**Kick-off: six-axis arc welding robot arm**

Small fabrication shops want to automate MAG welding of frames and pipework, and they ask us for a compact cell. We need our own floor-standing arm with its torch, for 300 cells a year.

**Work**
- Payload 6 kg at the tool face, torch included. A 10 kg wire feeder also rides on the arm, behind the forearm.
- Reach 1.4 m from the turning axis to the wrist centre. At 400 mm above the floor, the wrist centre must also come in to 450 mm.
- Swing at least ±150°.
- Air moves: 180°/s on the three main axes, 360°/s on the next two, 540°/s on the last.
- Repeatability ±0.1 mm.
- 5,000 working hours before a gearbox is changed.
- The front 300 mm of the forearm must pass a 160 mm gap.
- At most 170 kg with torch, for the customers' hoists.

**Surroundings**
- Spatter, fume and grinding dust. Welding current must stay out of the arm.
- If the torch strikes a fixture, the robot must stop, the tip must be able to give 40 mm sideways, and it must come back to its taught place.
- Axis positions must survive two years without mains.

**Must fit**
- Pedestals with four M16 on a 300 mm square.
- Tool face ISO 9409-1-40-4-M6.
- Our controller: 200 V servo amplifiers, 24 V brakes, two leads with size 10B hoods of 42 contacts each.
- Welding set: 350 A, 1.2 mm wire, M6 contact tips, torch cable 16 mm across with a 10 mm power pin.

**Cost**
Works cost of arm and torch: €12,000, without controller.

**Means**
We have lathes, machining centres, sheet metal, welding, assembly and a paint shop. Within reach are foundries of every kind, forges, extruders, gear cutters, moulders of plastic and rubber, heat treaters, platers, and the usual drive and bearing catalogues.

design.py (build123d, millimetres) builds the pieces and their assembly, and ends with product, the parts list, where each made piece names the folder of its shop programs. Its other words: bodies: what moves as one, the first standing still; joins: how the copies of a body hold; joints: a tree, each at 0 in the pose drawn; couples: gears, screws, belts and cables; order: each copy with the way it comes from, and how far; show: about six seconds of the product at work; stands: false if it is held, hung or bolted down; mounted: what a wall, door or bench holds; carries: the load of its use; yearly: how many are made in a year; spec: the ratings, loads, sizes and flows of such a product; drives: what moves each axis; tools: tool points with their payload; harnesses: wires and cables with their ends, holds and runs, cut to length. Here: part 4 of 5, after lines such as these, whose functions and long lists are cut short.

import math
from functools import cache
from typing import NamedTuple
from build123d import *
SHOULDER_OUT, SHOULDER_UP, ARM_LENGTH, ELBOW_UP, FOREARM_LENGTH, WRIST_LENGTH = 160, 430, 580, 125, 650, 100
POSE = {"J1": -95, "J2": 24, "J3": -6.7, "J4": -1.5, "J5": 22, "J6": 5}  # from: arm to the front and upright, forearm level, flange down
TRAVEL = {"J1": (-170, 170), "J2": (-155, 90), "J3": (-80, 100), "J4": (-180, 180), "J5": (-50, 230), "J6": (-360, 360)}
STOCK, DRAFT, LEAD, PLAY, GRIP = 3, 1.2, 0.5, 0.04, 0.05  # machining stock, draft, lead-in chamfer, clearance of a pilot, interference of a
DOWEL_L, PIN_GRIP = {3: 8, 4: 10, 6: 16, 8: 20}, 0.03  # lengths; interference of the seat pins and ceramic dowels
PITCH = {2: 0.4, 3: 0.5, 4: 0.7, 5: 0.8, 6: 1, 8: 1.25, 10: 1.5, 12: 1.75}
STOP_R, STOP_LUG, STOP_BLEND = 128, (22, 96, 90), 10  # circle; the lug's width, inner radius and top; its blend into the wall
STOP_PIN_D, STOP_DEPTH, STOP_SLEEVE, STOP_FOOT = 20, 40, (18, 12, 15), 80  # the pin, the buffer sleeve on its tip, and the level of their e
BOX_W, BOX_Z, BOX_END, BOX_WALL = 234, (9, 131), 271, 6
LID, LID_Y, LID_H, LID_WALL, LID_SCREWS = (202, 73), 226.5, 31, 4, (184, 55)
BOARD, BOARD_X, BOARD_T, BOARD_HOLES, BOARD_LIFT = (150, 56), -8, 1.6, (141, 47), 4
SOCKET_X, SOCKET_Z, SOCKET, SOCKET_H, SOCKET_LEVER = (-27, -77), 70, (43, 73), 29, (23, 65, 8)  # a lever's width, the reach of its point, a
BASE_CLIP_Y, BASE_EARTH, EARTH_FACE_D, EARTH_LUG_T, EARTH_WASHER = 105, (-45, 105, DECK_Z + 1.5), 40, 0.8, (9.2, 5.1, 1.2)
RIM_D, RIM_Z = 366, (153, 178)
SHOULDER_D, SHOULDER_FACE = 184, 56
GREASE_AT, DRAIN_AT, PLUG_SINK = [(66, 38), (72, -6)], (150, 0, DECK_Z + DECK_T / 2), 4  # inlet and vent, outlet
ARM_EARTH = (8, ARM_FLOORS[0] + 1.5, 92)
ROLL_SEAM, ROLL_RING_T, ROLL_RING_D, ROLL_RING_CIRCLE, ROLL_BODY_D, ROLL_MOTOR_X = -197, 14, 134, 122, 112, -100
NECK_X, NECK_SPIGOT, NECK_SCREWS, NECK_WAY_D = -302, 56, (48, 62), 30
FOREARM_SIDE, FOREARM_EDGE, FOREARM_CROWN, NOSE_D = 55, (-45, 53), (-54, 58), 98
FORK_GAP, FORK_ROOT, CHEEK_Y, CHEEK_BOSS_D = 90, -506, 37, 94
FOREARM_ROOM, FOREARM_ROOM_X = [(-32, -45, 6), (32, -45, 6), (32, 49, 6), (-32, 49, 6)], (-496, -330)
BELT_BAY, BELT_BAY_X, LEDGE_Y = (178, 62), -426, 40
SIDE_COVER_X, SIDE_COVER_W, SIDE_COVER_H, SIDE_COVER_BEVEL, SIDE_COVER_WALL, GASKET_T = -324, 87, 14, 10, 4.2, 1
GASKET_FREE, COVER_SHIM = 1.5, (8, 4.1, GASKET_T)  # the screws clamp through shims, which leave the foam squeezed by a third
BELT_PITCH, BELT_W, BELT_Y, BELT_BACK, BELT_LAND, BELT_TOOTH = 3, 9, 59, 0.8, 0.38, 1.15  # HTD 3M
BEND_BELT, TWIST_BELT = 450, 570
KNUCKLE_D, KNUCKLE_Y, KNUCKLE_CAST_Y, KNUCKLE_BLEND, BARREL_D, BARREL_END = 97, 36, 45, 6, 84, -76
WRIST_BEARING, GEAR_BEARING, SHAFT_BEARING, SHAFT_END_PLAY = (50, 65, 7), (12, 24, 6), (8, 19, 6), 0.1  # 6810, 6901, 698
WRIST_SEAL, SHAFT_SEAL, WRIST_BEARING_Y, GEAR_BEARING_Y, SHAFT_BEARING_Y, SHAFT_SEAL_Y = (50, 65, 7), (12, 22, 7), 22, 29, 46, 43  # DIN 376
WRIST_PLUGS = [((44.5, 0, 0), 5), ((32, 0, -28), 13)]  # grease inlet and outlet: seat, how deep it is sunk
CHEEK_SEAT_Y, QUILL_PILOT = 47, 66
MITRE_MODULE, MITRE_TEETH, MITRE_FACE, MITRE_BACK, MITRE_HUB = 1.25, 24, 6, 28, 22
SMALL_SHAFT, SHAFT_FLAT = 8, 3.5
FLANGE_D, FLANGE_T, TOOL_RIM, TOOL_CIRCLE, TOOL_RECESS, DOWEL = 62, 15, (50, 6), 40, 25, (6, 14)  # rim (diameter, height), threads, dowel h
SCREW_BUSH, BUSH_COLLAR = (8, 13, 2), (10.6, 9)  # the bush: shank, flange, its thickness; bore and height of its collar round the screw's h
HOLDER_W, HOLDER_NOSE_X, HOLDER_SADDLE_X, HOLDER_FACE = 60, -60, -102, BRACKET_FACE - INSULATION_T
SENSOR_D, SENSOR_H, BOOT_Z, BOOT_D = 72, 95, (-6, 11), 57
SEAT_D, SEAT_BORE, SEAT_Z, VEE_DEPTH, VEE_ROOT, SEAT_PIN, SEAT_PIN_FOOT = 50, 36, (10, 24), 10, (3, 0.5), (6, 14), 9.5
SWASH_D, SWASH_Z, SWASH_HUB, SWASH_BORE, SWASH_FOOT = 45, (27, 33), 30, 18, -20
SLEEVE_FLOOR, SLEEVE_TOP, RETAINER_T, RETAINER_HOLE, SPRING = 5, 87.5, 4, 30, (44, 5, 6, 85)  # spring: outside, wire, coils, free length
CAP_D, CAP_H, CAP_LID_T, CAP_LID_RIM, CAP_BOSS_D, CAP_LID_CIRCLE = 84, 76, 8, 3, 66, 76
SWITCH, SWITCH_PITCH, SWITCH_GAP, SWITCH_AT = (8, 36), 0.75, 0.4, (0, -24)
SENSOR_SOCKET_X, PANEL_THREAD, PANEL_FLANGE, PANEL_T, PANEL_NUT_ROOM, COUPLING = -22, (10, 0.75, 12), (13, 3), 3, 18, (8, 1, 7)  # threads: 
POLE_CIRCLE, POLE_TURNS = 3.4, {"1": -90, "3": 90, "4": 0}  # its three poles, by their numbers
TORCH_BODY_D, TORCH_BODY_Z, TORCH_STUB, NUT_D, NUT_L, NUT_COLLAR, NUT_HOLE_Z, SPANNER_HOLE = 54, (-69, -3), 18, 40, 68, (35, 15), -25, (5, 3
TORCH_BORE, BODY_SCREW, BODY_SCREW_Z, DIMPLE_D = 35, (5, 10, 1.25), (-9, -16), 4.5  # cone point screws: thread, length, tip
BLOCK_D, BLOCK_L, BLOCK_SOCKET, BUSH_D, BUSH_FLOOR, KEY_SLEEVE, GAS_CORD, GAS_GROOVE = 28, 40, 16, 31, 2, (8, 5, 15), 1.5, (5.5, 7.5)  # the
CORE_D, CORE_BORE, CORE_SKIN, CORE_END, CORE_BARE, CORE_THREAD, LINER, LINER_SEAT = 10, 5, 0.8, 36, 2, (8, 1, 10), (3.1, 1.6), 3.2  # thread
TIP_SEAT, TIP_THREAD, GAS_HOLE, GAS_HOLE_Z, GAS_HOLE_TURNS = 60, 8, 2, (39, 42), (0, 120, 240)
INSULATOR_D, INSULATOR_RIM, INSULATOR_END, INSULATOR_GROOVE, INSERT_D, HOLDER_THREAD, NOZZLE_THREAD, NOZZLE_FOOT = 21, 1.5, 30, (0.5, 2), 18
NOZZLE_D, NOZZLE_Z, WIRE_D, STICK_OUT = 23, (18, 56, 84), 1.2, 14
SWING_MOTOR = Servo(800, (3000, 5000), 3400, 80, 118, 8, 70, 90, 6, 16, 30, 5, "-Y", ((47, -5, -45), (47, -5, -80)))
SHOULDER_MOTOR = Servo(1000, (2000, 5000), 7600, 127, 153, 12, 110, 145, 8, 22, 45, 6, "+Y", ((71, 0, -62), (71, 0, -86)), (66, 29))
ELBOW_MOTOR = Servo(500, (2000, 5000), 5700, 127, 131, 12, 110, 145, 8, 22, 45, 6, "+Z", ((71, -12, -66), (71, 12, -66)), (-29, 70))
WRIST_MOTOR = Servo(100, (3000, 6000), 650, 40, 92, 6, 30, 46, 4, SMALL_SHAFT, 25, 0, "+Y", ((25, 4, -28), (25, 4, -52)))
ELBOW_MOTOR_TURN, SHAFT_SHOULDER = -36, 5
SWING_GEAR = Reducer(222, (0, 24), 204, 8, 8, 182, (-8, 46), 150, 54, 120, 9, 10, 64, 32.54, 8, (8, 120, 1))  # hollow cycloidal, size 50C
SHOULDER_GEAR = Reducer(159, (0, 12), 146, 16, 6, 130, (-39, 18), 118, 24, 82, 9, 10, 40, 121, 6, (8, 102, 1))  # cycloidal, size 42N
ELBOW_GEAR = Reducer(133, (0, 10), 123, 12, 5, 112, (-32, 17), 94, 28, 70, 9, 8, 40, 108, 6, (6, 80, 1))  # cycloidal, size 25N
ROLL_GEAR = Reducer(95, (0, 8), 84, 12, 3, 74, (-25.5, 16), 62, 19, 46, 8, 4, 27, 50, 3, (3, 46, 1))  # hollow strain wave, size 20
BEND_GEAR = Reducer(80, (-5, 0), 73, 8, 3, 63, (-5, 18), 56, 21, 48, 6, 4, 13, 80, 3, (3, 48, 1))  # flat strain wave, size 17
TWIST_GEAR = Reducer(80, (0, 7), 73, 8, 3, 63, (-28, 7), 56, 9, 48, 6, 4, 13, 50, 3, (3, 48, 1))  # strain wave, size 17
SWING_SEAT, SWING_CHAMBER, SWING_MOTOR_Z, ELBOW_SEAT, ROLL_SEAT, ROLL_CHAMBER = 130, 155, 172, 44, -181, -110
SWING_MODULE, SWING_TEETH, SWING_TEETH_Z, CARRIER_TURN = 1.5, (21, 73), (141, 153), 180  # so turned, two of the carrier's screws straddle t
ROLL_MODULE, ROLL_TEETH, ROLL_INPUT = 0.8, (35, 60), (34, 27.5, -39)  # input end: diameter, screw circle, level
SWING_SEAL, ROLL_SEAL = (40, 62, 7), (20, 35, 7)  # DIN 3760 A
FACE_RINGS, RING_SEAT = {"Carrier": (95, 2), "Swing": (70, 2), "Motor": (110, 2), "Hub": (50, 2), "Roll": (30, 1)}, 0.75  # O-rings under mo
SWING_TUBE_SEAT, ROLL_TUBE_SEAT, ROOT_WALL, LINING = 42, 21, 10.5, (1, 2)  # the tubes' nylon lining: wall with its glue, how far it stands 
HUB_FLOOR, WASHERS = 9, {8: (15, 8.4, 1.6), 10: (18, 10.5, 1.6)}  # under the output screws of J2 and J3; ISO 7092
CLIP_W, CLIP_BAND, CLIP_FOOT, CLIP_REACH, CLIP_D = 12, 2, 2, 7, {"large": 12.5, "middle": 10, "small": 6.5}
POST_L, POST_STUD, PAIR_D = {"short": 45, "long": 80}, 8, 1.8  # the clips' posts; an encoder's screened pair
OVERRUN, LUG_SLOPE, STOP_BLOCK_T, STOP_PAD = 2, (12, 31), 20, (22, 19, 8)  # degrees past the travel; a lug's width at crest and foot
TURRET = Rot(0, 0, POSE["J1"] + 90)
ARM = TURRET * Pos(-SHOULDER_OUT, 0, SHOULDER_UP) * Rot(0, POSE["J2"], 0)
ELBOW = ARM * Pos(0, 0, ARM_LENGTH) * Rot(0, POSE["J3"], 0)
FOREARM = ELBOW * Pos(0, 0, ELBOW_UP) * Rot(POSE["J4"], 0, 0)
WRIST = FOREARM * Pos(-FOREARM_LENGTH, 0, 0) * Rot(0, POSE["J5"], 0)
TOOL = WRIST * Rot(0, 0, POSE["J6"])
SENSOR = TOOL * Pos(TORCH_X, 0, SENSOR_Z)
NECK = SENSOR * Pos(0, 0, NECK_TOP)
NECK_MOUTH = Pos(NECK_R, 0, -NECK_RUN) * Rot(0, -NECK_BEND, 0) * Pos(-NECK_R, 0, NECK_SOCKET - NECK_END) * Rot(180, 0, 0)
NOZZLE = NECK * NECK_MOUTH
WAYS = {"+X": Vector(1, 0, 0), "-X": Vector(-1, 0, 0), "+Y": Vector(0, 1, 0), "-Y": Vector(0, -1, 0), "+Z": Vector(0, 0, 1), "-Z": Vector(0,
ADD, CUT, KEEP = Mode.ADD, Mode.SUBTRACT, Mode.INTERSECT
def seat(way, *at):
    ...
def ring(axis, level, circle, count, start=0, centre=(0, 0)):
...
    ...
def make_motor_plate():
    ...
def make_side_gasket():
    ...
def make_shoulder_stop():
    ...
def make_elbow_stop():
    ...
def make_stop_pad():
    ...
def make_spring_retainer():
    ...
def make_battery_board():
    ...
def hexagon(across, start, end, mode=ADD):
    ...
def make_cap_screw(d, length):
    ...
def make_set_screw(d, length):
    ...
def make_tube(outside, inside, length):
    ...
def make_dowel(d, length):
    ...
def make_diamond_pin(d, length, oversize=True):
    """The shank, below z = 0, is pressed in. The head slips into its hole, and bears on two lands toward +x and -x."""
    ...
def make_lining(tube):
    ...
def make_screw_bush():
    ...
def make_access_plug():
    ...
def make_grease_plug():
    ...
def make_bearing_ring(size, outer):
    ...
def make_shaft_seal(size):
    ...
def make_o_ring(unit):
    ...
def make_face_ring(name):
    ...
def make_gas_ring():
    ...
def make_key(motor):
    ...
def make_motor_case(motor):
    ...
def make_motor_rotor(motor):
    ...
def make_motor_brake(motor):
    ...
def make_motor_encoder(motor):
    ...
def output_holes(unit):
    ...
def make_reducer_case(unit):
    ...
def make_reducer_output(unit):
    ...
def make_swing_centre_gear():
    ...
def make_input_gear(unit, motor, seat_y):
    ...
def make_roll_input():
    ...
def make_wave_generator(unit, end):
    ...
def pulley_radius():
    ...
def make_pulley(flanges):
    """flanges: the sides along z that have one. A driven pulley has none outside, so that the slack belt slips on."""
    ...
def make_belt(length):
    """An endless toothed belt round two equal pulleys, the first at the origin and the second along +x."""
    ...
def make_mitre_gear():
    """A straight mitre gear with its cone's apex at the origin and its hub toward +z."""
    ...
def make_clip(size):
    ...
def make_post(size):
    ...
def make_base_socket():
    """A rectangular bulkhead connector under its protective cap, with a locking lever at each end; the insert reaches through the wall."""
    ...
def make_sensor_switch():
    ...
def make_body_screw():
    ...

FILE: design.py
def make_sensor_socket():
    mouth = PANEL_FLANGE[1]
    with BuildPart() as socket:
        lathe("Z", steps(-PANEL_THREAD[2], (PANEL_THREAD[0], 0), PANEL_FLANGE))
        chamfer(socket.edges().sort_by(Axis.Z)[-1], 0.4)
        drum("Z", COUPLING[0], mouth - COUPLING[2], mouth, mode=CUT)
        drum("Z", 5.4, mouth - COUPLING[2], mouth - LEAD)
        machine(holes("drill", "+Z", [(*polar(POLE_CIRCLE / 2, turn), mouth) for turn in POLE_TURNS.values()], 1, COUPLING[2]))
    return socket.part


def make_thin_nut(d):
    with BuildPart() as nut:
        hexagon(d + 2, 0, 2.5)
        Hole(d / 2)
    return nut.part


def make_contact_tip():
    with BuildPart() as tip:  # M6; drawn in one with the end of the welding wire that fills its bore
        lathe("Z", [*steps(TIP_SEAT - TIP_THREAD, (6, TIP_SEAT), (8, NOZZLE_Z[2] - 5)), (4, NOZZLE_Z[2] + 1), *steps(NOZZLE_Z[2] + 1, (WIRE_D, NOZZLE_Z[2] + STICK_OUT))])
        lathe("Z", [(2 * WIRE_D, TIP_SEAT - TIP_THREAD), (WIRE_D, TIP_SEAT - TIP_THREAD + 2)], mode=CUT)
    return tip.part


# ======== Assembly

SWING_UNIT = TURRET * seat("-Z", 0, 0, SWING_SEAT)
SWING_DRIVE = TURRET * seat("-Z", *SWING_MOTOR_AT, SWING_MOTOR_Z)
SWING_ROTOR = SWING_DRIVE * Rot(0, 0, 90)  # a tooth toward the centre gear
SHOULDER_UNIT = TURRET * seat("+Y", -SHOULDER_OUT, SHOULDER_FACE, SHOULDER_UP)
SHOULDER_DRIVE = TURRET * seat("+Y", -SHOULDER_OUT, 0, SHOULDER_UP)
ELBOW_UNIT = ELBOW * seat("+Y", 0, ELBOW_SEAT, 0)
ELBOW_DRIVE = ELBOW * seat("+Y", 0, 0, 0) * Rot(0, 0, ELBOW_MOTOR_TURN)
ROLL_CASE = ELBOW * seat("+X", ROLL_SEAM, *ROLL_AT)
ROLL_UNIT = ELBOW * seat("-X", ROLL_SEAT, *ROLL_AT)
ROLL_WHEEL_SEAT = ELBOW * seat("+X", ROLL_SEAT - ROLL_INPUT[2], *ROLL_AT)
ROLL_DRIVE = ROLL_CASE * seat("-Z", *ROLL_MOTOR_AT, ROLL_HOUSING_L)
ROLL_ROTOR = ROLL_DRIVE * Rot(0, 0, -ROLL_MOTOR_TURN)  # a gap toward the wheel
BEND_DRIVE = FOREARM * seat("-Y", BEND_MOTOR_X, -LEDGE_Y, 0)
TWIST_DRIVE = FOREARM * seat("+Y", TWIST_MOTOR_X, LEDGE_Y, 0)
BEND_UNIT = FOREARM * seat("+Y", -FOREARM_LENGTH, -CHEEK_SEAT_Y, 0)
QUILL_SEAT = FOREARM * seat("+Y", -FOREARM_LENGTH, 0, 0)
CROSS = WRIST * seat("+Y", 0, 0, 0)
TWIST_UNIT = WRIST * seat("-Z", 0, 0, BARREL_END)
TWIST_MITRE = WRIST * seat("-Z", 0, 0, 0) * Rot(0, 0, 180 / MITRE_TEETH)
FLANGE = TOOL * seat("-Z", 0, 0, FLANGE_T - WRIST_LENGTH)
SMALL_DRIVES, SOCKETS_ASTERN = [ROLL_DRIVE, BEND_DRIVE, TWIST_DRIVE], Rot(0, 0, -90)
PULLEYS = [BEND_DRIVE * Pos(0, 0, BELT_Y - LEDGE_Y), BEND_UNIT * seat("-Z", 0, 0, CHEEK_SEAT_Y - BELT_Y), TWIST_DRIVE * Pos(0, 0, BELT_Y - LEDGE_Y), CROSS * Pos(0, 0, BELT_Y)]
SIDES = [FOREARM * seat(way, -FOREARM_LENGTH, s * FOREARM_SIDE, 0) for way, s in (("-Y", -1), ("+Y", 1))]
CLIPS = [(Location(), BASE_CLIP), (TURRET, SWING_CLIP), (TURRET, EXIT_CLIP), (ARM, ARM_CLIPS[0]), (ARM, ARM_CLIPS[1]), (ELBOW, ELBOW_CLIP), (FOREARM, FOREARM_CLIP), (ELBOW, WRIST_CLIP)]
GREASE_PORTS = [ELBOW * seat("-Z", *ELBOW_PLUG_AT), TURRET * Pos(SHOULDER_PLUG_AT), *[ARM * seat("+Y", *at) for at in HUB_PLUGS_AT],
                seat("+X", *DRAIN_AT), *[ROLL_CASE * Pos(at) for at in ROLL_PLUGS_AT], *[WRIST * seat("+X", *at) for at, _ in WRIST_PLUGS]]
STOP_BLOCKS = [TURRET * STOP_SEATS[0], ELBOW * STOP_SEATS[1]]
STOP_PADS = [block * Rot(0, 0, side * stop.half()) * seat(way, stop.block_r[0] + STOP_PAD[0] / 2, 0, STOP_BLOCK_T - STOP_PAD[1] / 2)
             for block, stop in zip(STOP_BLOCKS, STOP_SCREWS) for side, way in ((-1, "+Y"), (1, "-Y"))]
BLOCK_ENDS = [SENSOR * seat(way, 0, 0, BLOCK_Z) for way in ("-Z", "+Z")]
EARTHS = [seat("-Z", *BASE_EARTH), ARM * seat("+Y", *ARM_EARTH)]
RETAINER = SENSOR * Pos(0, 0, SENSOR_H)
SENSOR_SOCKET = RETAINER * Pos(SENSOR_SOCKET_X, 0, CAP_H)

if __name__ == "__main__":
    assembly = Compound(children=[
        Location() * make_base(),  # Base-1
        Location() * make_connector_box(),  # Connector box-1
        *BOX_SCREWS.fitted(),  # Box screw
        *[seat("+Y", x, BOX_END, SOCKET_Z) * make_base_socket() for x in SOCKET_X],  # Base socket
        *SOCKET_SCREWS.fitted(),  # Socket screw
        *[Pos(p) * make_tube(6, 3.2, BOARD_LIFT) for p in BOARD_SCREWS.at(-BOARD_SCREWS.grip)],  # Board spacer
        Pos(BOARD_X, LID_Y, BOX_Z[1] + BOARD_LIFT) * make_battery_board(),  # Battery board-1
        *BOARD_SCREWS.fitted(),  # Board screw
        Location() * make_battery_lid(),  # Battery lid-1
        *LID_BOLTS.fitted(),  # Lid screw
        *[place * Pos(0, 0, EARTH_GRIP) * make_cap_screw(5, 10) for place in EARTHS],  # Earth screw
        *[place * Pos(0, 0, EARTH_LUG_T) * make_tube(*EARTH_WASHER) for place in EARTHS],  # Earth lock washer
        Pos(0, 0, DECK_SEAT) * make_swing_tube(),  # Swing tube-1
        seat("-Z", 0, 0, SWING_SEAT) * Rot(0, 0, CARRIER_TURN) * make_reducer_output(SWING_GEAR),  # J1 reducer output-1
        *CARRIER_SCREWS.fitted(),  # J1 output screw
        *CARRIER_DOWEL.diamonds(Location(), "+Z"),  # J1 output dowel
        Pos(0, 0, DECK_SEAT) * make_lining(SWING_TUBE),  # Swing lining-1

        TURRET * make_turret(),  # Turret-1
        SWING_UNIT * make_reducer_case(SWING_GEAR),  # J1 reducer case-1
        SWING_UNIT * Rot(0, 0, 90) * make_swing_centre_gear(),  # J1 reducer input-1
        SWING_UNIT * Pos(0, 0, -4) * make_o_ring(SWING_GEAR),  # J1 O ring-1
        *SWING_CASE_SCREWS.fitted(TURRET),  # J1 case screw
        TURRET * seat("-Z", 0, 0, SWING_CHAMBER + SWING_SEAL[2]) * make_shaft_seal(SWING_SEAL),  # J1 seal-1
        SWING_DRIVE * make_motor_case(SWING_MOTOR),  # J1 motor-1
        SWING_ROTOR * make_motor_rotor(SWING_MOTOR),  # J1 rotor-1
        SWING_DRIVE * make_motor_brake(SWING_MOTOR),  # J1 brake-1
        SWING_DRIVE * make_motor_encoder(SWING_MOTOR),  # J1 encoder-1
        SWING_ROTOR * make_key(SWING_MOTOR),  # Pinion key-1
        SWING_ROTOR * Pos(0, 0, SHAFT_SHOULDER) * make_swing_pinion(),  # Swing pinion-1
        SWING_ROTOR * seat("-X", -SWING_MOTOR.shaft / 2 - 5, 0, SHAFT_SHOULDER + 5.5) * make_set_screw(5, 5),  # Pinion set screw-1
        *SWING_MOTOR_SCREWS.fitted(TURRET),  # J1 motor screw
        TURRET * Pos(-STOP_R, 0, STOP_FOOT) * make_tube(*STOP_SLEEVE),  # Stop sleeve-1
        TURRET * Pos(-STOP_R, 0, STOP_FOOT) * make_stop_pin(),  # Stop pin-1
        STOP_BLOCKS[0] * make_shoulder_stop(),  # Shoulder stop-1
        *SHOULDER_STOP_SCREWS.fitted(TURRET),  # Shoulder stop screw
        *[place * make_stop_pad() for place in STOP_PADS],  # Stop pad
        *SWING_DOWEL.diamonds(TURRET, "-Z"),  # J1 case dowel
        *SHOULDER_DOWEL.diamonds(TURRET, "+Y", SHOULDER_AT),  # J2 case dowel
        *[TURRET * Pos(*p, RIM_Z[1]) * make_grease_plug() for p in GREASE_AT],  # Grease plug
        TURRET * make_turret_cover(),  # Turret cover-1
        *COVER_BOLTS.fitted(TURRET),  # Turret cover screw
        SHOULDER_UNIT * make_reducer_case(SHOULDER_GEAR),  # J2 reducer case-1
        SHOULDER_UNIT * make_input_gear(SHOULDER_GEAR, SHOULDER_MOTOR, SHOULDER_FACE),  # J2 reducer input-1
        SHOULDER_UNIT * Pos(0, 0, -4) * make_o_ring(SHOULDER_GEAR),  # J2 O ring-1
        *SHOULDER_CASE_SCREWS.fitted(TURRET),  # J2 case screw
        SHOULDER_DRIVE * make_motor_case(SHOULDER_MOTOR),  # J2 motor-1
        SHOULDER_DRIVE * make_motor_rotor(SHOULDER_MOTOR),  # J2 rotor-1
        SHOULDER_DRIVE * make_motor_brake(SHOULDER_MOTOR),  # J2 brake-1
        SHOULDER_DRIVE * make_motor_encoder(SHOULDER_MOTOR),  # J2 encoder-1
        *[drive * make_key(SHOULDER_MOTOR) for drive in (SHOULDER_DRIVE, ELBOW_DRIVE)],  # Input key
        *[drive * seat("-X", -SHOULDER_MOTOR.shaft / 2 - 8, 0, SHAFT_SHOULDER + 12) * make_set_screw(6, 8) for drive in (SHOULDER_DRIVE, ELBOW_DRIVE)],  # Input set screw
        *SHOULDER_MOTOR_SCREWS.fitted(TURRET),  # J2 motor screw

        ARM * make_lower_arm(),  # Lower arm-1
        ARM * seat("+Y", 0, SHOULDER_FACE, 0) * make_reducer_output(SHOULDER_GEAR),  # J2 reducer output-1
        *SHOULDER_OUTPUT_SCREWS.fitted(ARM),  # J2 output screw
        *SHOULDER_OUTPUT_SCREWS.washers(ARM),  # J2 output washer
        *SHOULDER_OUTPUT_DOWEL.diamonds(ARM, "-Y"),  # J2 output dowel
        ARM * seat("+Y", 0, ELBOW_SEAT, ARM_LENGTH) * make_reducer_output(ELBOW_GEAR),  # J3 reducer output-1
        *ELBOW_OUTPUT_SCREWS.fitted(ARM),  # J3 output screw
        *ELBOW_OUTPUT_SCREWS.washers(ARM),  # J3 output washer
        *ELBOW_OUTPUT_DOWEL.diamonds(ARM, "-Y", ELBOW_AT),  # J3 output dowel
        *[ARM * place * make_hub_cap() for place in HUB_CAPS],  # Hub cap
        *HUB_CAP_SCREWS.fitted(ARM),  # Hub cap screw
        *[ARM * place * make_hatch() for place in HATCH_SEATS],  # Hatch
        *HATCH_SCREWS.fitted(ARM),  # Hatch screw

        ELBOW * make_elbow_housing(),  # Elbow housing-1
        ELBOW_UNIT * make_reducer_case(ELBOW_GEAR),  # J3 reducer case-1
        ELBOW_DRIVE * Pos(0, 0, ELBOW_SEAT) * make_input_gear(ELBOW_GEAR, ELBOW_MOTOR, ELBOW_SEAT),  # J3 reducer input-1
        ELBOW_UNIT * Pos(0, 0, -4) * make_o_ring(ELBOW_GEAR),  # J3 O ring-1
        *ELBOW_CASE_SCREWS.fitted(ELBOW),  # J3 case screw
        *ELBOW_DOWEL.diamonds(ELBOW, "+Y"),  # J3 case dowel
        STOP_BLOCKS[1] * make_elbow_stop(),  # Elbow stop-1
        *ELBOW_STOP_SCREWS.fitted(ELBOW),  # Elbow stop screw
        ELBOW_DRIVE * make_motor_case(ELBOW_MOTOR),  # J3 motor-1
        ELBOW_DRIVE * make_motor_rotor(ELBOW_MOTOR),  # J3 rotor-1
        ELBOW_DRIVE * make_motor_brake(ELBOW_MOTOR),  # J3 brake-1
        ELBOW_DRIVE * make_motor_encoder(ELBOW_MOTOR),  # J3 encoder-1
        *ELBOW_MOTOR_SCREWS.fitted(ELBOW),  # J3 motor screw
        *[place * make_grease_plug() for place in GREASE_PORTS],  # Grease plug
        ELBOW * make_elbow_cover(),  # Elbow cover-1
        *ELBOW_COVER_BOLTS.fitted(ELBOW),  # Elbow cover screw
        ROLL_CASE * make_roll_housing(),  # Roll housing-1
        *ROLL_HOUSING_SCREWS.fitted(ROLL_CASE),  # Roll housing screw
        *ROLL_HOUSING_DOWEL.diamonds(ROLL_CASE, "-Z"),  # Roll housing dowel
        ROLL_CASE * seat("-Z", 0, 0, ROLL_HOUSING_L) * make_shaft_seal(ROLL_SEAL),  # J4 seal-1
        ROLL_UNIT * make_reducer_case(ROLL_GEAR),  # J4 reducer case-1
        ROLL_UNIT * make_roll_input(),  # J4 reducer input-1
        ROLL_UNIT * Pos(0, 0, -4) * make_o_ring(ROLL_GEAR),  # J4 O ring-1
        *ROLL_CASE_SCREWS.fitted(ROLL_CASE),  # J4 case screw
        *ROLL_DOWEL.diamonds(ROLL_CASE, "-Z"),  # J4 case dowel
        ROLL_WHEEL_SEAT * make_roll_wheel(),  # Roll wheel-1
        *ROLL_WHEEL_SCREWS.fitted(ROLL_WHEEL_SEAT),  # Roll wheel screw
        ROLL_ROTOR * Pos(0, 0, SHAFT_SHOULDER) * make_roll_pinion(),  # Roll pinion-1
        ROLL_ROTOR * seat("+X", SHAFT_FLAT + 6, 0, SHAFT_SHOULDER + 5) * make_set_screw(4, 6),  # Set screw-1
        *ROLL_MOTOR_SCREWS.fitted(ROLL_CASE),  # J4 motor screw
        *[drive * SOCKETS_ASTERN * make_motor_case(WRIST_MOTOR) for drive in SMALL_DRIVES],  # Wrist motor
        *[drive * make_motor_rotor(WRIST_MOTOR) for drive in (ROLL_ROTOR, BEND_DRIVE, TWIST_DRIVE)],  # Wrist rotor
        *[drive * make_motor_brake(WRIST_MOTOR) for drive in SMALL_DRIVES],  # Wrist brake
        *[drive * make_motor_encoder(WRIST_MOTOR) for drive in SMALL_DRIVES],  # Wrist encoder

        FOREARM * make_forearm_root(),  # Forearm root-1
        FOREARM * seat("-X", ROLL_SEAT, 0, 0) * make_reducer_output(ROLL_GEAR),  # J4 reducer output-1
        *ROLL_OUTPUT_SCREWS.fitted(FOREARM),  # J4 output screw

        *ROLL_OUTPUT_DOWEL.diamonds(FOREARM, "+X"),  # J4 output dowel
        FOREARM * seat("+X", ROLL_OUTPUT - ROOT_WALL, 0, 0) * make_roll_tube(),  # Roll tube-1
        FOREARM * seat("+X", ROLL_OUTPUT - ROOT_WALL, 0, 0) * make_lining(ROLL_TUBE),  # Roll lining-1
        FOREARM * make_forearm(),  # Forearm-1
        *NECK_BOLTS.fitted(FOREARM),  # Forearm screw
        *NECK_DOWEL.diamonds(FOREARM, "-X"),  # Forearm dowel
        *[FOREARM * seat("-X", *p) * make_access_plug() for p in corners("X", FOREARM_ROOM_X[0], NECK_SCREWS)],  # Access plug
        *[drive * make_motor_plate() for drive in SMALL_DRIVES[1:]],  # Motor plate
        *[screw for drive in SMALL_DRIVES[1:] for screw in WRIST_MOTOR_SCREWS.fitted(drive)],  # Wrist motor screw
        *[screw for screws in TAKE_UP_SCREWS for screw in screws.fitted(FOREARM)],  # Motor plate screw
        *[place * make_pulley((-1, 1)) for place in PULLEYS[::2]],  # Pulley
        *[place * make_pulley((-1,)) for place in PULLEYS[1::2]],  # Driven pulley
        *[place * seat("+X", SHAFT_FLAT + 6, 0, 0) * make_set_screw(4, 6) for place in PULLEYS],  # Set screw
        QUILL_SEAT * Pos(0, 0, -BELT_Y) * make_belt(BEND_BELT),  # J5 belt-1
        QUILL_SEAT * Pos(0, 0, BELT_Y) * make_belt(TWIST_BELT),  # J6 belt-1
        BEND_UNIT * make_reducer_case(BEND_GEAR),  # J5 reducer case-1
        BEND_UNIT * make_wave_generator(BEND_GEAR, CHEEK_SEAT_Y - BELT_Y - 6),  # J5 reducer input-1
        *BEND_DOWEL.diamonds(FOREARM, "-Y", BEND_AT),  # J5 case dowel
        QUILL_SEAT * make_quill(),  # Quill-1
        QUILL_SEAT * seat("-Z", 0, 0, SHAFT_SEAL_Y) * make_shaft_seal(SHAFT_SEAL),  # J6 seal-1
        *[screw for screws in CHEEK_SCREWS for screw in screws.fitted(FOREARM)],  # Cheek screw
        QUILL_SEAT * Pos(0, 0, WRIST_BEARING_Y) * make_bearing_ring(WRIST_BEARING, False),  # Wrist bearing inner ring-1
        QUILL_SEAT * Pos(0, 0, GEAR_BEARING_Y) * make_bearing_ring(GEAR_BEARING, True),  # Gear bearing outer ring-1
        QUILL_SEAT * Pos(0, 0, SHAFT_BEARING_Y) * make_bearing_ring(SHAFT_BEARING, True),  # Shaft bearing outer ring-1
        *[side * make_side_gasket() for side in SIDES],  # Side gasket
        *[side * Pos(*p) * make_tube(*COVER_SHIM) for side in SIDES for p in SIDE_COVER_SPOTS],  # Cover shim
        *[side * Pos(0, 0, GASKET_T) * make_side_cover() for side in SIDES],  # Side cover
        *[screw for screws in SIDE_SCREWS for screw in screws.fitted(FOREARM)],  # Side cover screw

        WRIST * make_wrist_body(),  # Wrist body-1
        CROSS * Pos(0, 0, -CHEEK_SEAT_Y) * make_reducer_output(BEND_GEAR),  # J5 reducer output-1
        *BEND_OUTPUT_SCREWS.fitted(WRIST),  # J5 output screw
        *BEND_OUTPUT_DOWEL.diamonds(WRIST, "-Y"),  # J5 output dowel
        CROSS * seat("-Z", 0, 0, KNUCKLE_Y) * make_shaft_seal(WRIST_SEAL),  # J5 seal-1
        CROSS * Pos(0, 0, WRIST_BEARING_Y) * make_bearing_ring(WRIST_BEARING, True),  # Wrist bearing outer ring-1
        CROSS * make_cross_shaft(),  # Cross shaft-1
        CROSS * Pos(0, 0, GEAR_BEARING_Y) * make_bearing_ring(GEAR_BEARING, False),  # Gear bearing inner ring-1
        CROSS * Pos(0, 0, SHAFT_BEARING_Y) * make_bearing_ring(SHAFT_BEARING, False),  # Shaft bearing inner ring-1
        CROSS * Pos(0, 0, QUILL.inside[-1][1]) * make_tube(11, SMALL_SHAFT + 0.1, 0.6),  # Shim-1
        *[place * make_mitre_gear() for place in (CROSS, TWIST_MITRE)],  # Mitre gear
        *[place * seat("+X", SHAFT_FLAT + 6, 0, MITRE_BACK - 5) * make_set_screw(4, 6) for place in (CROSS, TWIST_MITRE)],  # Set screw
        TWIST_UNIT * make_reducer_case(TWIST_GEAR),  # J6 reducer case-1
        TWIST_MITRE * Pos(0, 0, -BARREL_END) * make_wave_generator(TWIST_GEAR, BARREL_END + MITRE_BACK - 16),  # J6 reducer input-1
        *TWIST_CASE_SCREWS.fitted(WRIST),  # J6 case screw
        *TWIST_DOWEL.diamonds(WRIST, "-Z"),  # J6 case dowel
        TWIST_UNIT * Pos(0, 0, -4) * make_o_ring(TWIST_GEAR),  # J6 O ring-1

        TOOL * seat("-Z", 0, 0, BARREL_END) * make_reducer_output(TWIST_GEAR),  # J6 reducer output-1
        FLANGE * make_tool_flange(),  # Tool flange-1
        *FLANGE_SCREWS.fitted(FLANGE),  # J6 output screw
        *FLANGE_DOWEL.diamonds(FLANGE, "+Z"),  # J6 output dowel
        TOOL * Pos(0, TOOL_CIRCLE / 2, -WRIST_LENGTH - DOWEL[1] / 2) * make_dowel(*DOWEL),  # Dowel-1
        TOOL * seat("-Z", 0, -TOOL_CIRCLE / 2, -WRIST_LENGTH) * make_diamond_pin(*DOWEL),  # Diamond pin-1
        TOOL * make_torch_bracket(),  # Torch bracket-1
        *BRACKET_SCREWS.fitted(TOOL),  # Bracket screw
        TOOL * make_sensor_holder(),  # Sensor holder-1
        *HOLDER_SCREWS.fitted(TOOL),  # Holder screw
        TOOL * seat("+X", HOLDER_FACE, 0, 0) * make_insulating_plate(),  # Insulating plate-1
        *[TOOL * seat("+X", *p) * make_screw_bush() for p in HOLDER_SCREWS.at(-SCREW_BUSH[2])],  # Insulating bush
        *HOLDER_DOWELS.only(0).fitted(TOOL),  # Ceramic dowel
        *HOLDER_DOWELS.only(1).diamonds(TOOL, "-X", HOLDER_DOWELS.seats[0][1:], oversize=False),  # Ceramic diamond pin
        *SENSOR_DOWEL.fitted(SENSOR),  # Sensor dowel
        *SEAT_DOWEL.diamonds(SENSOR, "+Z"),  # Seat dowel
        SENSOR * make_sensor_housing(),  # Sensor housing-1
        *SENSOR_SCREWS.fitted(TOOL),  # Sensor screw
        SENSOR * make_swash_shaft(),  # Swash shaft-1
        SENSOR * make_seat_ring(),  # Seat ring-1
        *[SENSOR * place * make_dowel(*SEAT_PIN) for place in SEAT_PINS],  # Seat pin
        SENSOR * make_sensor_boot(),  # Sensor boot-1
        SENSOR * make_sensor_sleeve(),  # Sensor sleeve-1
        SENSOR * Pos(0, 0, SWASH_Z[1] + SLEEVE_FLOOR) * make_sensor_spring(),  # Sensor spring-1
        RETAINER * make_spring_retainer(),  # Spring retainer-1
        *RETAINER_SCREWS.fitted(SENSOR),  # Retainer screw
        RETAINER * Pos(*SWITCH_AT) * make_sensor_switch(),  # Sensor switch-1
        RETAINER * Pos(*SWITCH_AT, RETAINER_T) * make_thin_nut(SWITCH[0]),  # Switch nut-1
        SENSOR * make_sensor_cap(),  # Sensor cap-1
        SENSOR_SOCKET * make_sensor_socket(),  # Sensor socket-1
        SENSOR_SOCKET * seat("-Z", 0, 0, -PANEL_T) * make_thin_nut(PANEL_THREAD[0]),  # Socket nut-1
        *CAP_SCREWS.fitted(SENSOR),  # Cap screw
        SENSOR * make_sensor_lid(),  # Sensor lid-1
        *CAP_LID_SCREWS.fitted(SENSOR),  # Sensor lid screw
        SENSOR * make_torch_body(),  # Torch body-1
        *[SENSOR * seat("+X", (TORCH_BORE - DIMPLE_D + BODY_SCREW[2]) / 2 + BODY_SCREW[1], 0, z) * make_body_screw() for z in BODY_SCREW_Z],  # Body screw
        BLOCK_ENDS[1] * make_power_block(),  # Power block-1
        *[end * make_block_bush() for end in BLOCK_ENDS],  # Block bush
        *[end * Pos(0, 0, sum(GAS_GROOVE) / 2) * make_gas_ring() for end in BLOCK_ENDS],  # Gas O ring
        *[BLOCK_ENDS[1] * seat("+X", *p) * make_tube(*KEY_SLEEVE) for p in POWER_SCREWS.at(POWER_SCREWS.d + LEAD)],  # Key sleeve
        *POWER_SCREWS.fitted(BLOCK_ENDS[1]),  # Power screw
        *NECK_KEYS.only(0).fitted(SENSOR),  # Neck dowel
        *NECK_KEYS.only(1).diamonds(SENSOR, "-Z", tuple(NECK_KEYS.seats[0])[:2]),  # Neck diamond pin
        SENSOR * Pos(0, 0, TORCH_BODY_Z[0] - 2) * make_neck_nut(),  # Neck nut-1
        SENSOR * make_neck_collar(),  # Neck collar-1
        NECK * make_swan_neck(),  # Swan neck-1
        NECK * make_neck_insulation(),  # Neck insulation-1
        NECK * make_current_tube(),  # Current tube-1
        NECK * make_neck_liner(),  # Neck liner-1
        SENSOR * Pos(0, 0, CORE_TOP) * make_liner_nipple(),  # Liner nipple-1
        NOZZLE * make_nozzle_holder(),  # Nozzle holder-1
        NOZZLE * make_tip_holder(),  # Tip holder-1
        NOZZLE * make_nozzle_insulator(),  # Nozzle insulator-1
        NOZZLE * make_insulator_insert(),  # Insulator insert-1
        NOZZLE * make_gas_diffuser(),  # Gas diffuser-1
        NOZZLE * make_contact_tip(),  # Contact tip-1
        NOZZLE * make_nozzle_sleeve(),  # Nozzle sleeve-1
        NOZZLE * make_gas_nozzle(),  # Gas nozzle-1

        seat("-Z", 0, 0, CARRIER_Z) * make_face_ring("Carrier"),  # Carrier O ring-1
        SWING_DRIVE * make_face_ring("Swing"),  # Swing O ring-1
        *[place * make_face_ring("Motor") for place in (SHOULDER_DRIVE, ELBOW_DRIVE)],  # Motor O ring
        *[ARM * seat("+Y", 0, y, z) * make_face_ring("Hub") for y, z in ((SHOULDER_OUTPUT, 0), (ELBOW_OUTPUT, ARM_LENGTH))],  # Hub O ring
        *[place * make_face_ring("Roll") for place in (ROLL_DRIVE, FOREARM * seat("-X", ROLL_OUTPUT, 0, 0))],  # Roll O ring
        *[link * clip.place() * make_clip("large") for link, clip in CLIPS if clip.size == "large"],  # Large clip
        *[link * clip.place() * make_clip("middle") for link, clip in CLIPS if clip.size == "middle"],  # Middle clip
        *[link * clip.place() * make_clip("small") for link, clip in CLIPS if clip.size == "small"],  # Small clip
        *[link * seat(clip.way, *clip.foot) * make_post("short") for link, clip in CLIPS if clip.post == POST_L["short"]],  # Short post
        *[link * seat(clip.way, *clip.foot) * make_post("long") for link, clip in CLIPS if clip.post == POST_L["long"]],  # Long post
        *[link * clip.place() * Pos(0, 0, CLIP_FOOT) * make_cap_screw(5, 10) for link, clip in CLIPS],  # Clip screw
    ])


# ======== Product

WHITE, BLACK = "#ecede6 paint", "#1d1b24 paint"
GROUND = Location()


def point(frame, *at):
    return [round(v, 3) for v in (frame * Pos(*at)).position]


def heading(frame, way):
    return [round(v, 6) for v in (frame * Pos(WAYS.get(way, way))).position - frame.position]


def copies(name, last, first=1):
    return [f"{name}-{k}" for k in range(first, last + 1)]


def thread(male, d, pitch, mouth, end):
    return {"male": male, "d": d, "pitch": pitch, "from": [round(v, 3) for v in mouth], "to": [round(v, 3) for v in end]}


def threads(cuts=(), shape=None):
    tapped = [thread(False, c.size, c.more, c.at, c.at - WAYS[c.way] * c.depth) for c in cuts if c.kind == "tap"]
    return tapped + [thread(male, d, pitch, (0, 0, mouth), (0, 0, end)) for male, d, pitch, mouth, end in (shape.threads if shape else ())]


def made(name, material, finish, cuts=(), shape=None, **more):
    return {name: {"folder": name.lower().replace(" ", "_"), "material": material, "finish": finish, "threads": threads(cuts, shape), **more}}


def bought(what, finish="steel", material="steel", grams=None, cuts=(), **more):
    return {"bought": what, "finish": finish, "material": material, "threads": threads(cuts), **({"grams": grams} if grams else {}), **more}


def motor_pieces(name, motor):
    what = f"AC servo motor {motor.side} mm, 200 V {motor.watts} W at {motor.rpm[0]} rpm, wound for {motor.rpm[1]} rpm at most, with shaft seal, 24 V spring brake and absolute encoder"
    return {f"{name} motor": bought(what, BLACK, "steel", 0.62 * motor.grams), f"{name} rotor": bought(what, grams=0.21 * motor.grams),
            f"{name} brake": bought(what, "zinc steel", grams=0.15 * motor.grams), f"{name} encoder": bought(what, "green plastic", "FR4", 0.02 * motor.grams)}


def reducer_pieces(name, unit, what, grams, input_cuts=(), finish="steel"):
    return {f"{name} reducer case": bought(what, finish, grams=grams[0]), f"{name} reducer input": bought(what, grams=grams[2], cuts=input_cuts),
            f"{name} reducer output": bought(what, grams=grams[1], cuts=holes("tap", "+Z", output_holes(unit), unit.out_screw, 2 * unit.out_screw))}


SCREWS = {
    "Box screw": [BOX_SCREWS], "Socket screw": [SOCKET_SCREWS], "Board screw": [BOARD_SCREWS], "Lid screw": [LID_BOLTS], "Earth screw": EARTH_SCREWS, "J1 output screw": [CARRIER_SCREWS],
    "J1 case screw": [SWING_CASE_SCREWS], "J1 motor screw": [SWING_MOTOR_SCREWS], "Shoulder stop screw": [SHOULDER_STOP_SCREWS], "Elbow stop screw": [ELBOW_STOP_SCREWS], "Turret cover screw": [COVER_BOLTS],
    "J2 case screw": [SHOULDER_CASE_SCREWS], "J2 motor screw": [SHOULDER_MOTOR_SCREWS], "J2 output screw": [SHOULDER_OUTPUT_SCREWS], "J3 output screw": [ELBOW_OUTPUT_SCREWS],
    "Hub cap screw": [HUB_CAP_SCREWS], "Hatch screw": [HATCH_SCREWS], "J3 case screw": [ELBOW_CASE_SCREWS], "J3 motor screw": [ELBOW_MOTOR_SCREWS], "Elbow cover screw": [ELBOW_COVER_BOLTS],
    "Roll housing screw": [ROLL_HOUSING_SCREWS], "J4 case screw": [ROLL_CASE_SCREWS], "Roll wheel screw": [ROLL_WHEEL_SCREWS], "J4 motor screw": [ROLL_MOTOR_SCREWS],
    "J4 output screw": [ROLL_OUTPUT_SCREWS], "Forearm screw": [NECK_BOLTS], "Wrist motor screw": [WRIST_MOTOR_SCREWS] * 2, "Motor plate screw": TAKE_UP_SCREWS, "Cheek screw": CHEEK_SCREWS,
    "Side cover screw": SIDE_SCREWS, "J5 output screw": [BEND_OUTPUT_SCREWS], "J6 case screw": [TWIST_CASE_SCREWS], "J6 output screw": [FLANGE_SCREWS],
    "Bracket screw": [BRACKET_SCREWS], "Holder screw": [HOLDER_SCREWS], "Sensor screw": [SENSOR_SCREWS], "Retainer screw": [RETAINER_SCREWS], "Cap screw": [CAP_SCREWS], "Sensor lid screw": [CAP_LID_SCREWS],
    "Power screw": [POWER_SCREWS]}
DOWELS = {  # and the piece that each is pressed into
    "J1 output dowel": (CARRIER_DOWEL, "Base"), "J1 case dowel": (SWING_DOWEL, "Turret"), "J2 case dowel": (SHOULDER_DOWEL, "Turret"), "J2 output dowel": (SHOULDER_OUTPUT_DOWEL, "Lower arm"),
    "J3 output dowel": (ELBOW_OUTPUT_DOWEL, "Lower arm"), "J3 case dowel": (ELBOW_DOWEL, "Elbow housing"), "Roll housing dowel": (ROLL_HOUSING_DOWEL, "Elbow housing"), "J4 case dowel": (ROLL_DOWEL, "Roll housing"),
    "J4 output dowel": (ROLL_OUTPUT_DOWEL, "Forearm root"), "Forearm dowel": (NECK_DOWEL, "Forearm root"), "J5 case dowel": (BEND_DOWEL, "Forearm"), "J5 output dowel": (BEND_OUTPUT_DOWEL, "Wrist body"),
    "J6 case dowel": (TWIST_DOWEL, "Wrist body"), "J6 output dowel": (FLANGE_DOWEL, "J6 reducer output"), "Sensor dowel": (SENSOR_DOWEL, "Sensor housing"), "Seat dowel": (SEAT_DOWEL, "Sensor housing"),
    "Ceramic dowel": (HOLDER_DOWELS.only(0), "Torch bracket"), "Ceramic diamond pin": (HOLDER_DOWELS.only(1), "Torch bracket"),
    "Neck dowel": (NECK_KEYS.only(0), "Torch body"), "Neck diamond pin": (NECK_KEYS.only(1), "Torch body")}
DIAMOND_PINS = set(DOWELS) - {"Ceramic dowel", "Sensor dowel", "Neck dowel"}  # a keyed punch sets their lands as it presses them in


def screws(*names):
    return [copy for name in names for copy in copies(name, sum(len(s.seats) for s in SCREWS[name]))]


def dowels(*pieces):
    return [copy for name, (pins, piece) in DOWELS.items() if piece in pieces for copy in copies(name, len(pins.seats))]


def diamond_pin(d, length):
    return f"diamond locating pin, hardened steel, shank {d} p6, head {d - PLAY:g}, {length} long"


def motor(name, k=1):
    return [f"{name} {part}-{k}" for part in ("motor", "brake", "encoder")]


def bearing(name):
    return [f"{name} bearing {side} ring-1" for side in ("inner", "outer")]


def reducer(name, parts=("case", "output", "input")):
    return [f"{name} reducer {part}-1" for part in parts]


IRON, A356, ALLOY, GEAR_STEEL, STAINLESS, LAMINATE = "cast iron", "aluminium A356", "aluminium 6061-T6", "case-hardening steel 16MnCr5", "stainless steel 304", "phenolic laminate"
TORCH_INSULATOR = "insulator bush for a 350 A MAG torch, glass laminate of heat class 220 (G7) on a brass insert M{} x {}".format(*HOLDER_THREAD)
INPUT_GEAR_THREAD = lambda unit, seat_y: holes("tap", "-X", [(0.5 - unit.bore / 2, 0, SHAFT_SHOULDER - seat_y + 12)], 6, 9)
PIECES = {
    **made("Base", IRON, WHITE, BASE_CUTS), **made("Connector box", A356, WHITE, BOX_CUTS), **made("Battery lid", A356, WHITE), **made("Battery board", "FR4", "green plastic"),
    **made("Swing tube", "steel C45", "steel"), **made("Turret", IRON, WHITE, TURRET_CUTS), **made("Turret cover", A356, WHITE, COVER_CUTS),
    **made("Swing pinion", GEAR_STEEL, "steel", SWING_PINION_CUTS), **made("Lower arm", A356, WHITE, ARM_CUTS),
    **made("Hub cap", "aluminium 5052-H32", WHITE), **made("Hatch", "aluminium 5052-H32", WHITE),

    **made("Elbow housing", A356, WHITE, ELBOW_CUTS), **made("Elbow cover", A356, WHITE, ELBOW_COVER_CUTS), **made("Roll housing", ALLOY, WHITE, ROLL_HOUSING_CUTS),
    **made("Roll wheel", GEAR_STEEL, "steel"), **made("Roll pinion", GEAR_STEEL, "steel", ROLL_PINION_CUTS), **made("Roll tube", "steel C45", "steel"),
    **made("Forearm root", A356, WHITE, ROOT_CUTS), **made("Forearm", A356, WHITE, FOREARM_CUTS), **made("Motor plate", "mild steel S235", "zinc steel", WRIST_MOTOR_SCREWS.tapped()),
    **made("Quill", "steel C45", "steel"), **made("Cross shaft", "alloy steel 42CrMo4", "steel"), **made("Side gasket", "foam", "light grey rubber"), **made("Side cover", A356, WHITE),
    **made("Wrist body", A356, WHITE, WRIST_CUTS), **made("Tool flange", "steel C45", "nickel", TOOL_FLANGE_CUTS),
    **made("Torch bracket", ALLOY, "aluminium"), **made("Sensor holder", ALLOY, "#1d1b24 anodised", HOLDER_CUTS),
    **made("Sensor housing", ALLOY, "#1d1b24 anodised", SENSOR_CUTS), **made("Swash shaft", "alloy steel 42CrMo4", "blackened steel"),
    **made("Sensor sleeve", "brass C360", "brass"), **made("Sensor spring", "spring steel", "steel"), **made("Spring retainer", STAINLESS, "stainless steel", RETAINER_CUTS),
    **made("Sensor cap", "acetal (POM)", "#1d1b24 plastic", CAP_CUTS), **made("Torch body", ALLOY, "nickel", TORCH_BODY_CUTS, TORCH_BODY), **made("Neck nut", ALLOY, "nickel", shape=NECK_NUT),
    **made("Neck collar", "brass C360", "brass"), **made("Swan neck", STAINLESS, "stainless steel"), **made("Nozzle holder", "brass C360", "nickel", shape=NOZZLE_HOLDER),
    "Current tube": {"folder": "current_tube", "material": "copper", "finish": "copper", "threads": [thread(False, *CORE_THREAD[:2], *[point(NECK_MOUTH, 0, 0, CORE_END - z) for z in (0, CORE_THREAD[2])])]},
    **made("Nozzle sleeve", "stainless steel 304", "stainless steel", shape=NOZZLE_SLEEVE, set=True), **made("Gas nozzle", "copper", "copper", shape=GAS_NOZZLE),
    **made("Liner nipple", "brass C360", "brass"), **made("Tip holder", "brass C360", "brass", shape=TIP_HOLDER),
    **made("Power block", "brass C360", "brass", POWER_BLOCK_CUTS), **made("Block bush", LAMINATE, "dark grey plastic"), **made("Insulating plate", LAMINATE, "#1d1b24 plastic"),
    **made("Seat ring", "tool steel O1", "steel"), **made("Sensor lid", "acetal (POM)", "#1d1b24 plastic"), **made("Sensor boot", "rubber CR", "#1d1b24 rubber"),
    **made("Stop pin", "alloy steel 42CrMo4", "steel"), **made("Shoulder stop", "mild steel S235", WHITE), **made("Elbow stop", "mild steel S235", WHITE), **made("Stop pad", "rubber NBR", "black rubber"),

    **motor_pieces("J1", SWING_MOTOR), **motor_pieces("J2", SHOULDER_MOTOR), **motor_pieces("J3", ELBOW_MOTOR), **motor_pieces("Wrist", WRIST_MOTOR),
    **reducer_pieces("J1", SWING_GEAR, "hollow cycloidal reducer, size 50C, 32.54 to 1, 490 N m, with centre gear", (6400, 7300, 900)),
    **reducer_pieces("J2", SHOULDER_GEAR, "cycloidal reducer, size 42N, 121 to 1, 412 N m, with input gear", (2400, 3550, 350), INPUT_GEAR_THREAD(SHOULDER_GEAR, SHOULDER_FACE)),
    **reducer_pieces("J3", ELBOW_GEAR, "cycloidal reducer, size 25N, 108 to 1, 245 N m, with input gear", (1400, 2050, 350), INPUT_GEAR_THREAD(ELBOW_GEAR, ELBOW_SEAT)),
    **reducer_pieces("J4", ROLL_GEAR, "sealed strain wave reducer with hollow shaft, size 20, 50 to 1, 25 N m", (938, 276, 120), holes("tap", "-Z", ring("Z", ROLL_INPUT[2], ROLL_INPUT[1], 6), 3, 7)),
    **reducer_pieces("J5", BEND_GEAR, "sealed flat strain wave reducer, greased for life, size 17, 80 to 1, 22 N m", (290, 170, 50)),
    **reducer_pieces("J6", TWIST_GEAR, "sealed strain wave reducer with input shaft, size 17, 50 to 1, 16 N m", (420, 200, 60), finish=WHITE),
    **{f"{name} O ring": bought(f"O-ring {unit.body - 4} x 2, NBR", "black rubber", "rubber NBR") for name, unit in (("J1", SWING_GEAR), ("J2", SHOULDER_GEAR), ("J3", ELBOW_GEAR), ("J4", ROLL_GEAR), ("J6", TWIST_GEAR))},
    **{f"{name} O ring": bought(f"O-ring {d} x {cord}, NBR", "black rubber", "rubber NBR") for name, (d, cord) in FACE_RINGS.items()},
    **{f"{name} seal": bought("rotary shaft seal {} x {} x {}, type A, nbr".format(*size), "black rubber", "rubber NBR") for name, size in (("J1", SWING_SEAL), ("J4", ROLL_SEAL), ("J5", WRIST_SEAL), ("J6", SHAFT_SEAL))},
    **{f"Wrist bearing {side} ring": bought("thin section bearing 50 x 65 x 7, radial, 6.1 kN", grams=26) for side in ("inner", "outer")},
    **{f"{name} bearing {side} ring": {"bought": f"BEARING {size}"} for name, size in (("Gear", 6901), ("Shaft", 698)) for side in ("inner", "outer")},
    **{f"{name} belt": bought(f"timing belt HTD 3M, 9 wide, endless, {length} long", "black rubber", "rubber CR") for name, length in (("J5", BEND_BELT), ("J6", TWIST_BELT))},
    **{name: bought(f"timing pulley HTD 3M without hub, 30 teeth, 9 mm belt, bore 8, {flanges}", "aluminium", "aluminium", cuts=holes("tap", "+X", [(pulley_radius() - 1, 0, 0)], 4, 10))
       for name, flanges in (("Pulley", "two flanges"), ("Driven pulley", "one flange"))},
    "Mitre gear": bought("mitre gear, module 1.25, 24 teeth, bore 8, hardened", cuts=holes("tap", "+X", [(MITRE_HUB / 2, 0, MITRE_BACK - 5)], 4, 7)),
    "Pinion key": bought("parallel key DIN 6885 A 5 x 5 x 20"), "Input key": bought("parallel key DIN 6885 A 6 x 6 x 32"), "Shim": bought("shim ring 8 x 11 x 0.6"), "Cover shim": bought("shim ring DIN 988 4 x 8 x 1"),
    "Pinion set screw": {"bought": "ISO4026 M5x5"}, "Input set screw": {"bought": "ISO4026 M6x8"}, "Set screw": {"bought": "ISO4026 M4x6"},
    "Clip screw": {"bought": "ISO4762 M5x10"}, "Dowel": {"bought": "ISO2338 {}x{}".format(*DOWEL)}, "Diamond pin": bought(diamond_pin(*DOWEL)),
    **{name: bought(diamond_pin(pins.d, DOWEL_L[pins.d])) if name in DIAMOND_PINS else {"bought": f"ISO2338 {pins.d}x{DOWEL_L[pins.d]}"} for name, (pins, _) in DOWELS.items()},
    "Ceramic diamond pin": bought("zirconia diamond locating pin 6 m6 x 16", "white plastic", "ceramic", 2.1),
    "Ceramic dowel": bought("zirconia dowel pin 6 m6 x 16", "white plastic", "ceramic", 2.7), "Seat pin": bought("hardened dowel pin {} m6 x {}, steel, ISO 8734".format(*SEAT_PIN)),
    **{f"{name} output washer": bought("hardened washer ISO 7092, 300 HV, {1} x {0} x {2}".format(*WASHERS[unit.out_screw]), "zinc steel") for name, unit in (("J2", SHOULDER_GEAR), ("J3", ELBOW_GEAR))},
    **{name: {"bought": f"{'ISO10642' if s.sunk else 'ISO4762'} M{s.d}x{s.length}", "finish": "zinc steel"} for name, (s, *_) in SCREWS.items()},
    "Grease plug": bought("screw plug M10 x 1 with captive NBR seal", "zinc steel", threads=[thread(True, 10, 1, (0, 0, 0), (0, 0, -8))]),
    "Earth lock washer": bought("spring lock washer M5, DIN 127 B, 5.1 x 9.2 x 1.2", "zinc steel"),
    "Stop sleeve": bought("polyurethane buffer bush {} x {} x {}, 90 Shore A".format(*STOP_SLEEVE), "black rubber", "TPU"), "Board spacer": bought("nylon spacer 6 x 3.2 x 4", "white plastic", "PA6"),
    "Key sleeve": bought("glass epoxy spacer tube {} x {} x {}".format(*KEY_SLEEVE), "light grey plastic", "FR4"), "Access plug": bought("push-in plug for a 12 hole, EPDM", "white rubber", "rubber EPDM"),
    "Insulating bush": bought("insulating bush M6 with a collar round the screw's head, glass epoxy, turned to drawing", "light grey plastic", "FR4"), "Gas O ring": bought(f"O-ring {CORE_D} x {GAS_CORD}, FKM", "black rubber", "rubber FKM"),
    **{f"{name} lining": bought(f"nylon tube, bore {tube.inside[0][0] - 2 * LINING[0]}, wall 0.9, cut to length", "white plastic", "PA6") for name, tube in (("Swing", SWING_TUBE), ("Roll", ROLL_TUBE))},
    **{f"{size.title()} clip": bought(f"cushioned cable clamp for a bundle of {d} mm, M5", "zinc steel") for size, d in CLIP_D.items()},
    **{f"{size.title()} post": bought(f"hexagon standoff M5 x {high}, male and female", "zinc steel",
                                     threads=[thread(True, 5, PITCH[5], (0, 0, 0), (0, 0, -POST_STUD)), thread(False, 5, PITCH[5], (0, 0, high), (0, 0, high - 10))]) for size, high in POST_L.items()},
    "Base socket": bought("heavy-duty bulkhead connector, size 10B, 42 crimp contacts and earth, 10 A 250 V, with coding pins, gasket and cap", "#1d1b24 plastic", "PBT-GF30 V0", 190),
    "Sensor switch": bought("plunger limit switch M8 x 0.75 with leads, normally closed, pretravel 0.3, stroke 7.5, 24 V 20 mA", "stainless steel", grams=12,
                            threads=[thread(True, SWITCH[0], SWITCH_PITCH, (0, 0, 0), (0, 0, SWITCH[1]))]),
    "Switch nut": bought("lock nut M8 x 0.75", "nickel", "brass", cuts=holes("tap", "+Z", [(0, 0, 2.5)], SWITCH[0], 2.5, SWITCH_PITCH)),
    "Body screw": bought("cone point set screw ISO 4027 M{} x {}".format(*BODY_SCREW), threads=[thread(True, BODY_SCREW[0], PITCH[BODY_SCREW[0]], (0, 0, 0), (0, 0, 2 - BODY_SCREW[1]))]),
    "Neck liner": bought("coiled steel liner for 1.2 mm wire, 3.1 x 1.6, cut to length", material="spring steel", flexible=True),
    "Neck insulation": bought("PTFE heat-shrink sleeving, 0.8 wall as shrunk", "white plastic", "PTFE"),
    "Sensor socket": bought("panel socket to IEC 61076-2-104, M8 x 1 coupling, 3 poles, 60 V 3 A, with an M10 x 0.75 shank", "nickel", "brass", 7,
                            threads=[thread(True, *PANEL_THREAD[:2], (0, 0, 0), (0, 0, -PANEL_THREAD[2])), thread(False, *COUPLING[:2], (0, 0, PANEL_FLANGE[1]), (0, 0, PANEL_FLANGE[1] - COUPLING[2]))]),
    "Socket nut": bought("panel nut M{} x {}".format(*PANEL_THREAD), "nickel", "brass", cuts=holes("tap", "+Z", [(0, 0, 2.5)], PANEL_THREAD[0], 2.5, PANEL_THREAD[1])),
    "Nozzle insulator": bought(TORCH_INSULATOR, "white plastic", "glass laminate G7", 2.5),
    "Insulator insert": bought(TORCH_INSULATOR, "brass", "brass", threads=[thread(False, *HOLDER_THREAD, (0, 0, NOZZLE_Z[0]), (0, 0, INSULATOR_END))]),
    "Gas diffuser": bought("gas diffuser for a 350 A MAG torch, alumina", "white plastic", "ceramic", 6),
    "Contact tip": bought("contact tip M6 for 1.2 mm wire, CuCrZr", "copper", "copper", threads=[thread(True, 6, PITCH[6], (0, 0, TIP_SEAT), (0, 0, TIP_SEAT - TIP_THREAD))])}

BODIES = {
    "base": ["Base-1"],
    "turret": ["Turret-1", "Turret cover-1", "J1 reducer case-1", "J1 O ring-1", "J1 seal-1", *motor("J1"), "Stop sleeve-1", *copies("Grease plug", 2), "J2 reducer case-1", "J2 O ring-1", *motor("J2"),
               "Grease plug-4", "Swing O ring-1", "Motor O ring-1", "Large clip-2", "Middle clip-1", *copies("Long post", 2), *copies("Clip screw", 3, 2),
               "Stop pin-1", "Shoulder stop-1", *copies("Stop pad", 2), *dowels("Turret"),
               *screws("J1 case screw", "J1 motor screw", "Shoulder stop screw", "Turret cover screw", "J2 case screw", "J2 motor screw")],
    "lower arm": ["Lower arm-1", "J2 reducer output-1", "J3 reducer output-1", *copies("Hub cap", 2), *copies("Hatch", 2), *copies("Middle clip", 3, 2), *copies("Short post", 2), *copies("Clip screw", 5, 4),
                  *dowels("Lower arm"), *copies("J2 output washer", SHOULDER_GEAR.out_screws), *copies("J3 output washer", ELBOW_GEAR.out_screws),
                  *copies("Hub O ring", 2), *copies("Grease plug", 6, 5), "Earth screw-2", "Earth lock washer-2", *screws("J2 output screw", "J3 output screw", "Hub cap screw", "Hatch screw")],
    "elbow": ["Elbow housing-1", "Elbow cover-1", "J3 reducer case-1", "J3 O ring-1", *motor("J3"), "Grease plug-3", "Roll housing-1", "J4 seal-1", "J4 reducer case-1", *motor("Wrist"),
              "J4 O ring-1", "Motor O ring-2", "Roll O ring-1", "Middle clip-4", "Short post-3", "Clip screw-6", "Small clip-2", "Clip screw-8",
              "Elbow stop-1", *copies("Stop pad", 4, 3), *copies("Grease plug", 9, 8), *dowels("Elbow housing", "Roll housing"),
              *screws("Elbow stop screw", "J3 case screw", "J3 motor screw", "Elbow cover screw", "Roll housing screw", "J4 case screw", "J4 motor screw")],
    "forearm": ["Forearm root-1", "Forearm-1", "J4 reducer output-1", "Roll tube-1", *motor("Wrist", 2), *motor("Wrist", 3), *copies("Motor plate", 2), "J5 belt-1", "J6 belt-1", "J5 reducer case-1", "Quill-1",
                "Wrist bearing inner ring-1", "Gear bearing outer ring-1", "Shaft bearing outer ring-1", *copies("Side gasket", 2), *copies("Side cover", 2), "Small clip-1", "Clip screw-7",
                "Roll O ring-2", "Roll lining-1", "J6 seal-1", *copies("Cover shim", 8), *copies("Access plug", 4), *dowels("Forearm root", "Forearm"),
                *screws("J4 output screw", "Forearm screw", "Wrist motor screw", "Motor plate screw", "Cheek screw", "Side cover screw")],
    "wrist": ["Wrist body-1", "J5 reducer output-1", "Wrist bearing outer ring-1", "J6 reducer case-1", "J5 seal-1", "J6 O ring-1", *copies("Grease plug", 11, 10), *dowels("Wrist body"),
              *screws("J5 output screw", "J6 case screw")],
    "tool": [*[f"{name}-1" for name in ("J6 reducer output", "Tool flange", "Torch bracket", "Sensor holder", "Sensor housing", "Swash shaft", "Sensor sleeve", "Sensor spring", "Spring retainer",
                                        "Sensor switch", "Switch nut", "Sensor cap", "Sensor socket", "Socket nut", "Torch body", "Neck nut", "Neck collar", "Swan neck",
                                        "Neck insulation", "Current tube", "Nozzle holder", "Contact tip", "Nozzle sleeve", "Gas nozzle",
                                        "Insulating plate", "Seat ring", "Sensor boot", "Sensor lid", "Power block", "Neck liner", "Liner nipple", "Tip holder", "Nozzle insulator", "Insulator insert", "Gas diffuser",
                                        "Dowel", "Diamond pin")],
             *[copy for name in ("Insulating bush", "Body screw", "Block bush", "Gas O ring", "Key sleeve", "Power screw") for copy in copies(name, 2)], *copies("Seat pin", 3),
             *dowels("J6 reducer output", "Torch bracket", "Sensor housing", "Torch body"), *screws("J6 output screw", "Bracket screw", "Holder screw", "Sensor screw", "Retainer screw", "Cap screw", "Sensor lid screw")],
    "J1 rotor": ["J1 rotor-1", "Pinion key-1", "Swing pinion-1", "Pinion set screw-1"],
    "J1 centre gear": ["J1 reducer input-1"],
    "J2 rotor": ["J2 rotor-1", "Input key-1", "J2 reducer input-1", "Input set screw-1"],
    "J3 rotor": ["J3 rotor-1", "Input key-2", "J3 reducer input-1", "Input set screw-2"],
    "J4 rotor": ["Wrist rotor-1", "Roll pinion-1", "Set screw-1"],
    "J4 wheel": ["J4 reducer input-1", "Roll wheel-1", *screws("Roll wheel screw")],
    "J5 rotor": ["Wrist rotor-2", "Pulley-1", "Set screw-2"],
    "J5 input": ["J5 reducer input-1", "Driven pulley-1", "Set screw-3"],
    "J6 rotor": ["Wrist rotor-3", "Pulley-2", "Set screw-4"],
    "cross shaft": ["Cross shaft-1", "Gear bearing inner ring-1", "Shaft bearing inner ring-1", "Shim-1", "Driven pulley-2", "Mitre gear-1", *copies("Set screw", 6, 5)],
    "J6 input": ["J6 reducer input-1", "Mitre gear-2", "Set screw-7"]}


def hinge(name, on, moves, frame, way="+Z"):
    reach = {"range": [round(end - POSE[name], 1) for end in TRAVEL[name]]} if name in TRAVEL else {}
    return {"name": name, "type": "hinge", "on": on, "moves": moves, "at": point(frame), "axis": heading(frame, way), **reach}


JOINTS = [
    hinge("J1", "base", "turret", TURRET * Pos(0, 0, SWING_SEAT)), hinge("J2", "turret", "lower arm", SHOULDER_UNIT), hinge("J3", "lower arm", "elbow", ELBOW_UNIT),
    hinge("J4", "elbow", "forearm", ROLL_UNIT, "-Z"), hinge("J5", "forearm", "wrist", WRIST, "+Y"), hinge("J6", "wrist", "tool", TWIST_UNIT, "-Z"),
    *[hinge(name, on, name, frame) for name, on, frame in (
        ("J1 rotor", "turret", SWING_DRIVE), ("J1 centre gear", "turret", SWING_UNIT), ("J2 rotor", "turret", SHOULDER_DRIVE), ("J3 rotor", "elbow", ELBOW_DRIVE),
        ("J4 rotor", "elbow", ROLL_DRIVE), ("J4 wheel", "elbow", ROLL_UNIT), ("J5 rotor", "forearm", BEND_DRIVE), ("J5 input", "forearm", BEND_UNIT),
        ("J6 rotor", "forearm", TWIST_DRIVE), ("cross shaft", "wrist", QUILL_SEAT * Pos(0, 0, CHEEK_Y)), ("J6 input", "wrist", TWIST_UNIT))]]


def gearing(follows, drive, ratio):
    return {"follows": follows, "drive": drive, "ratio": ratio, "between": reducer(drive, ("input", "output")), "unit": True}
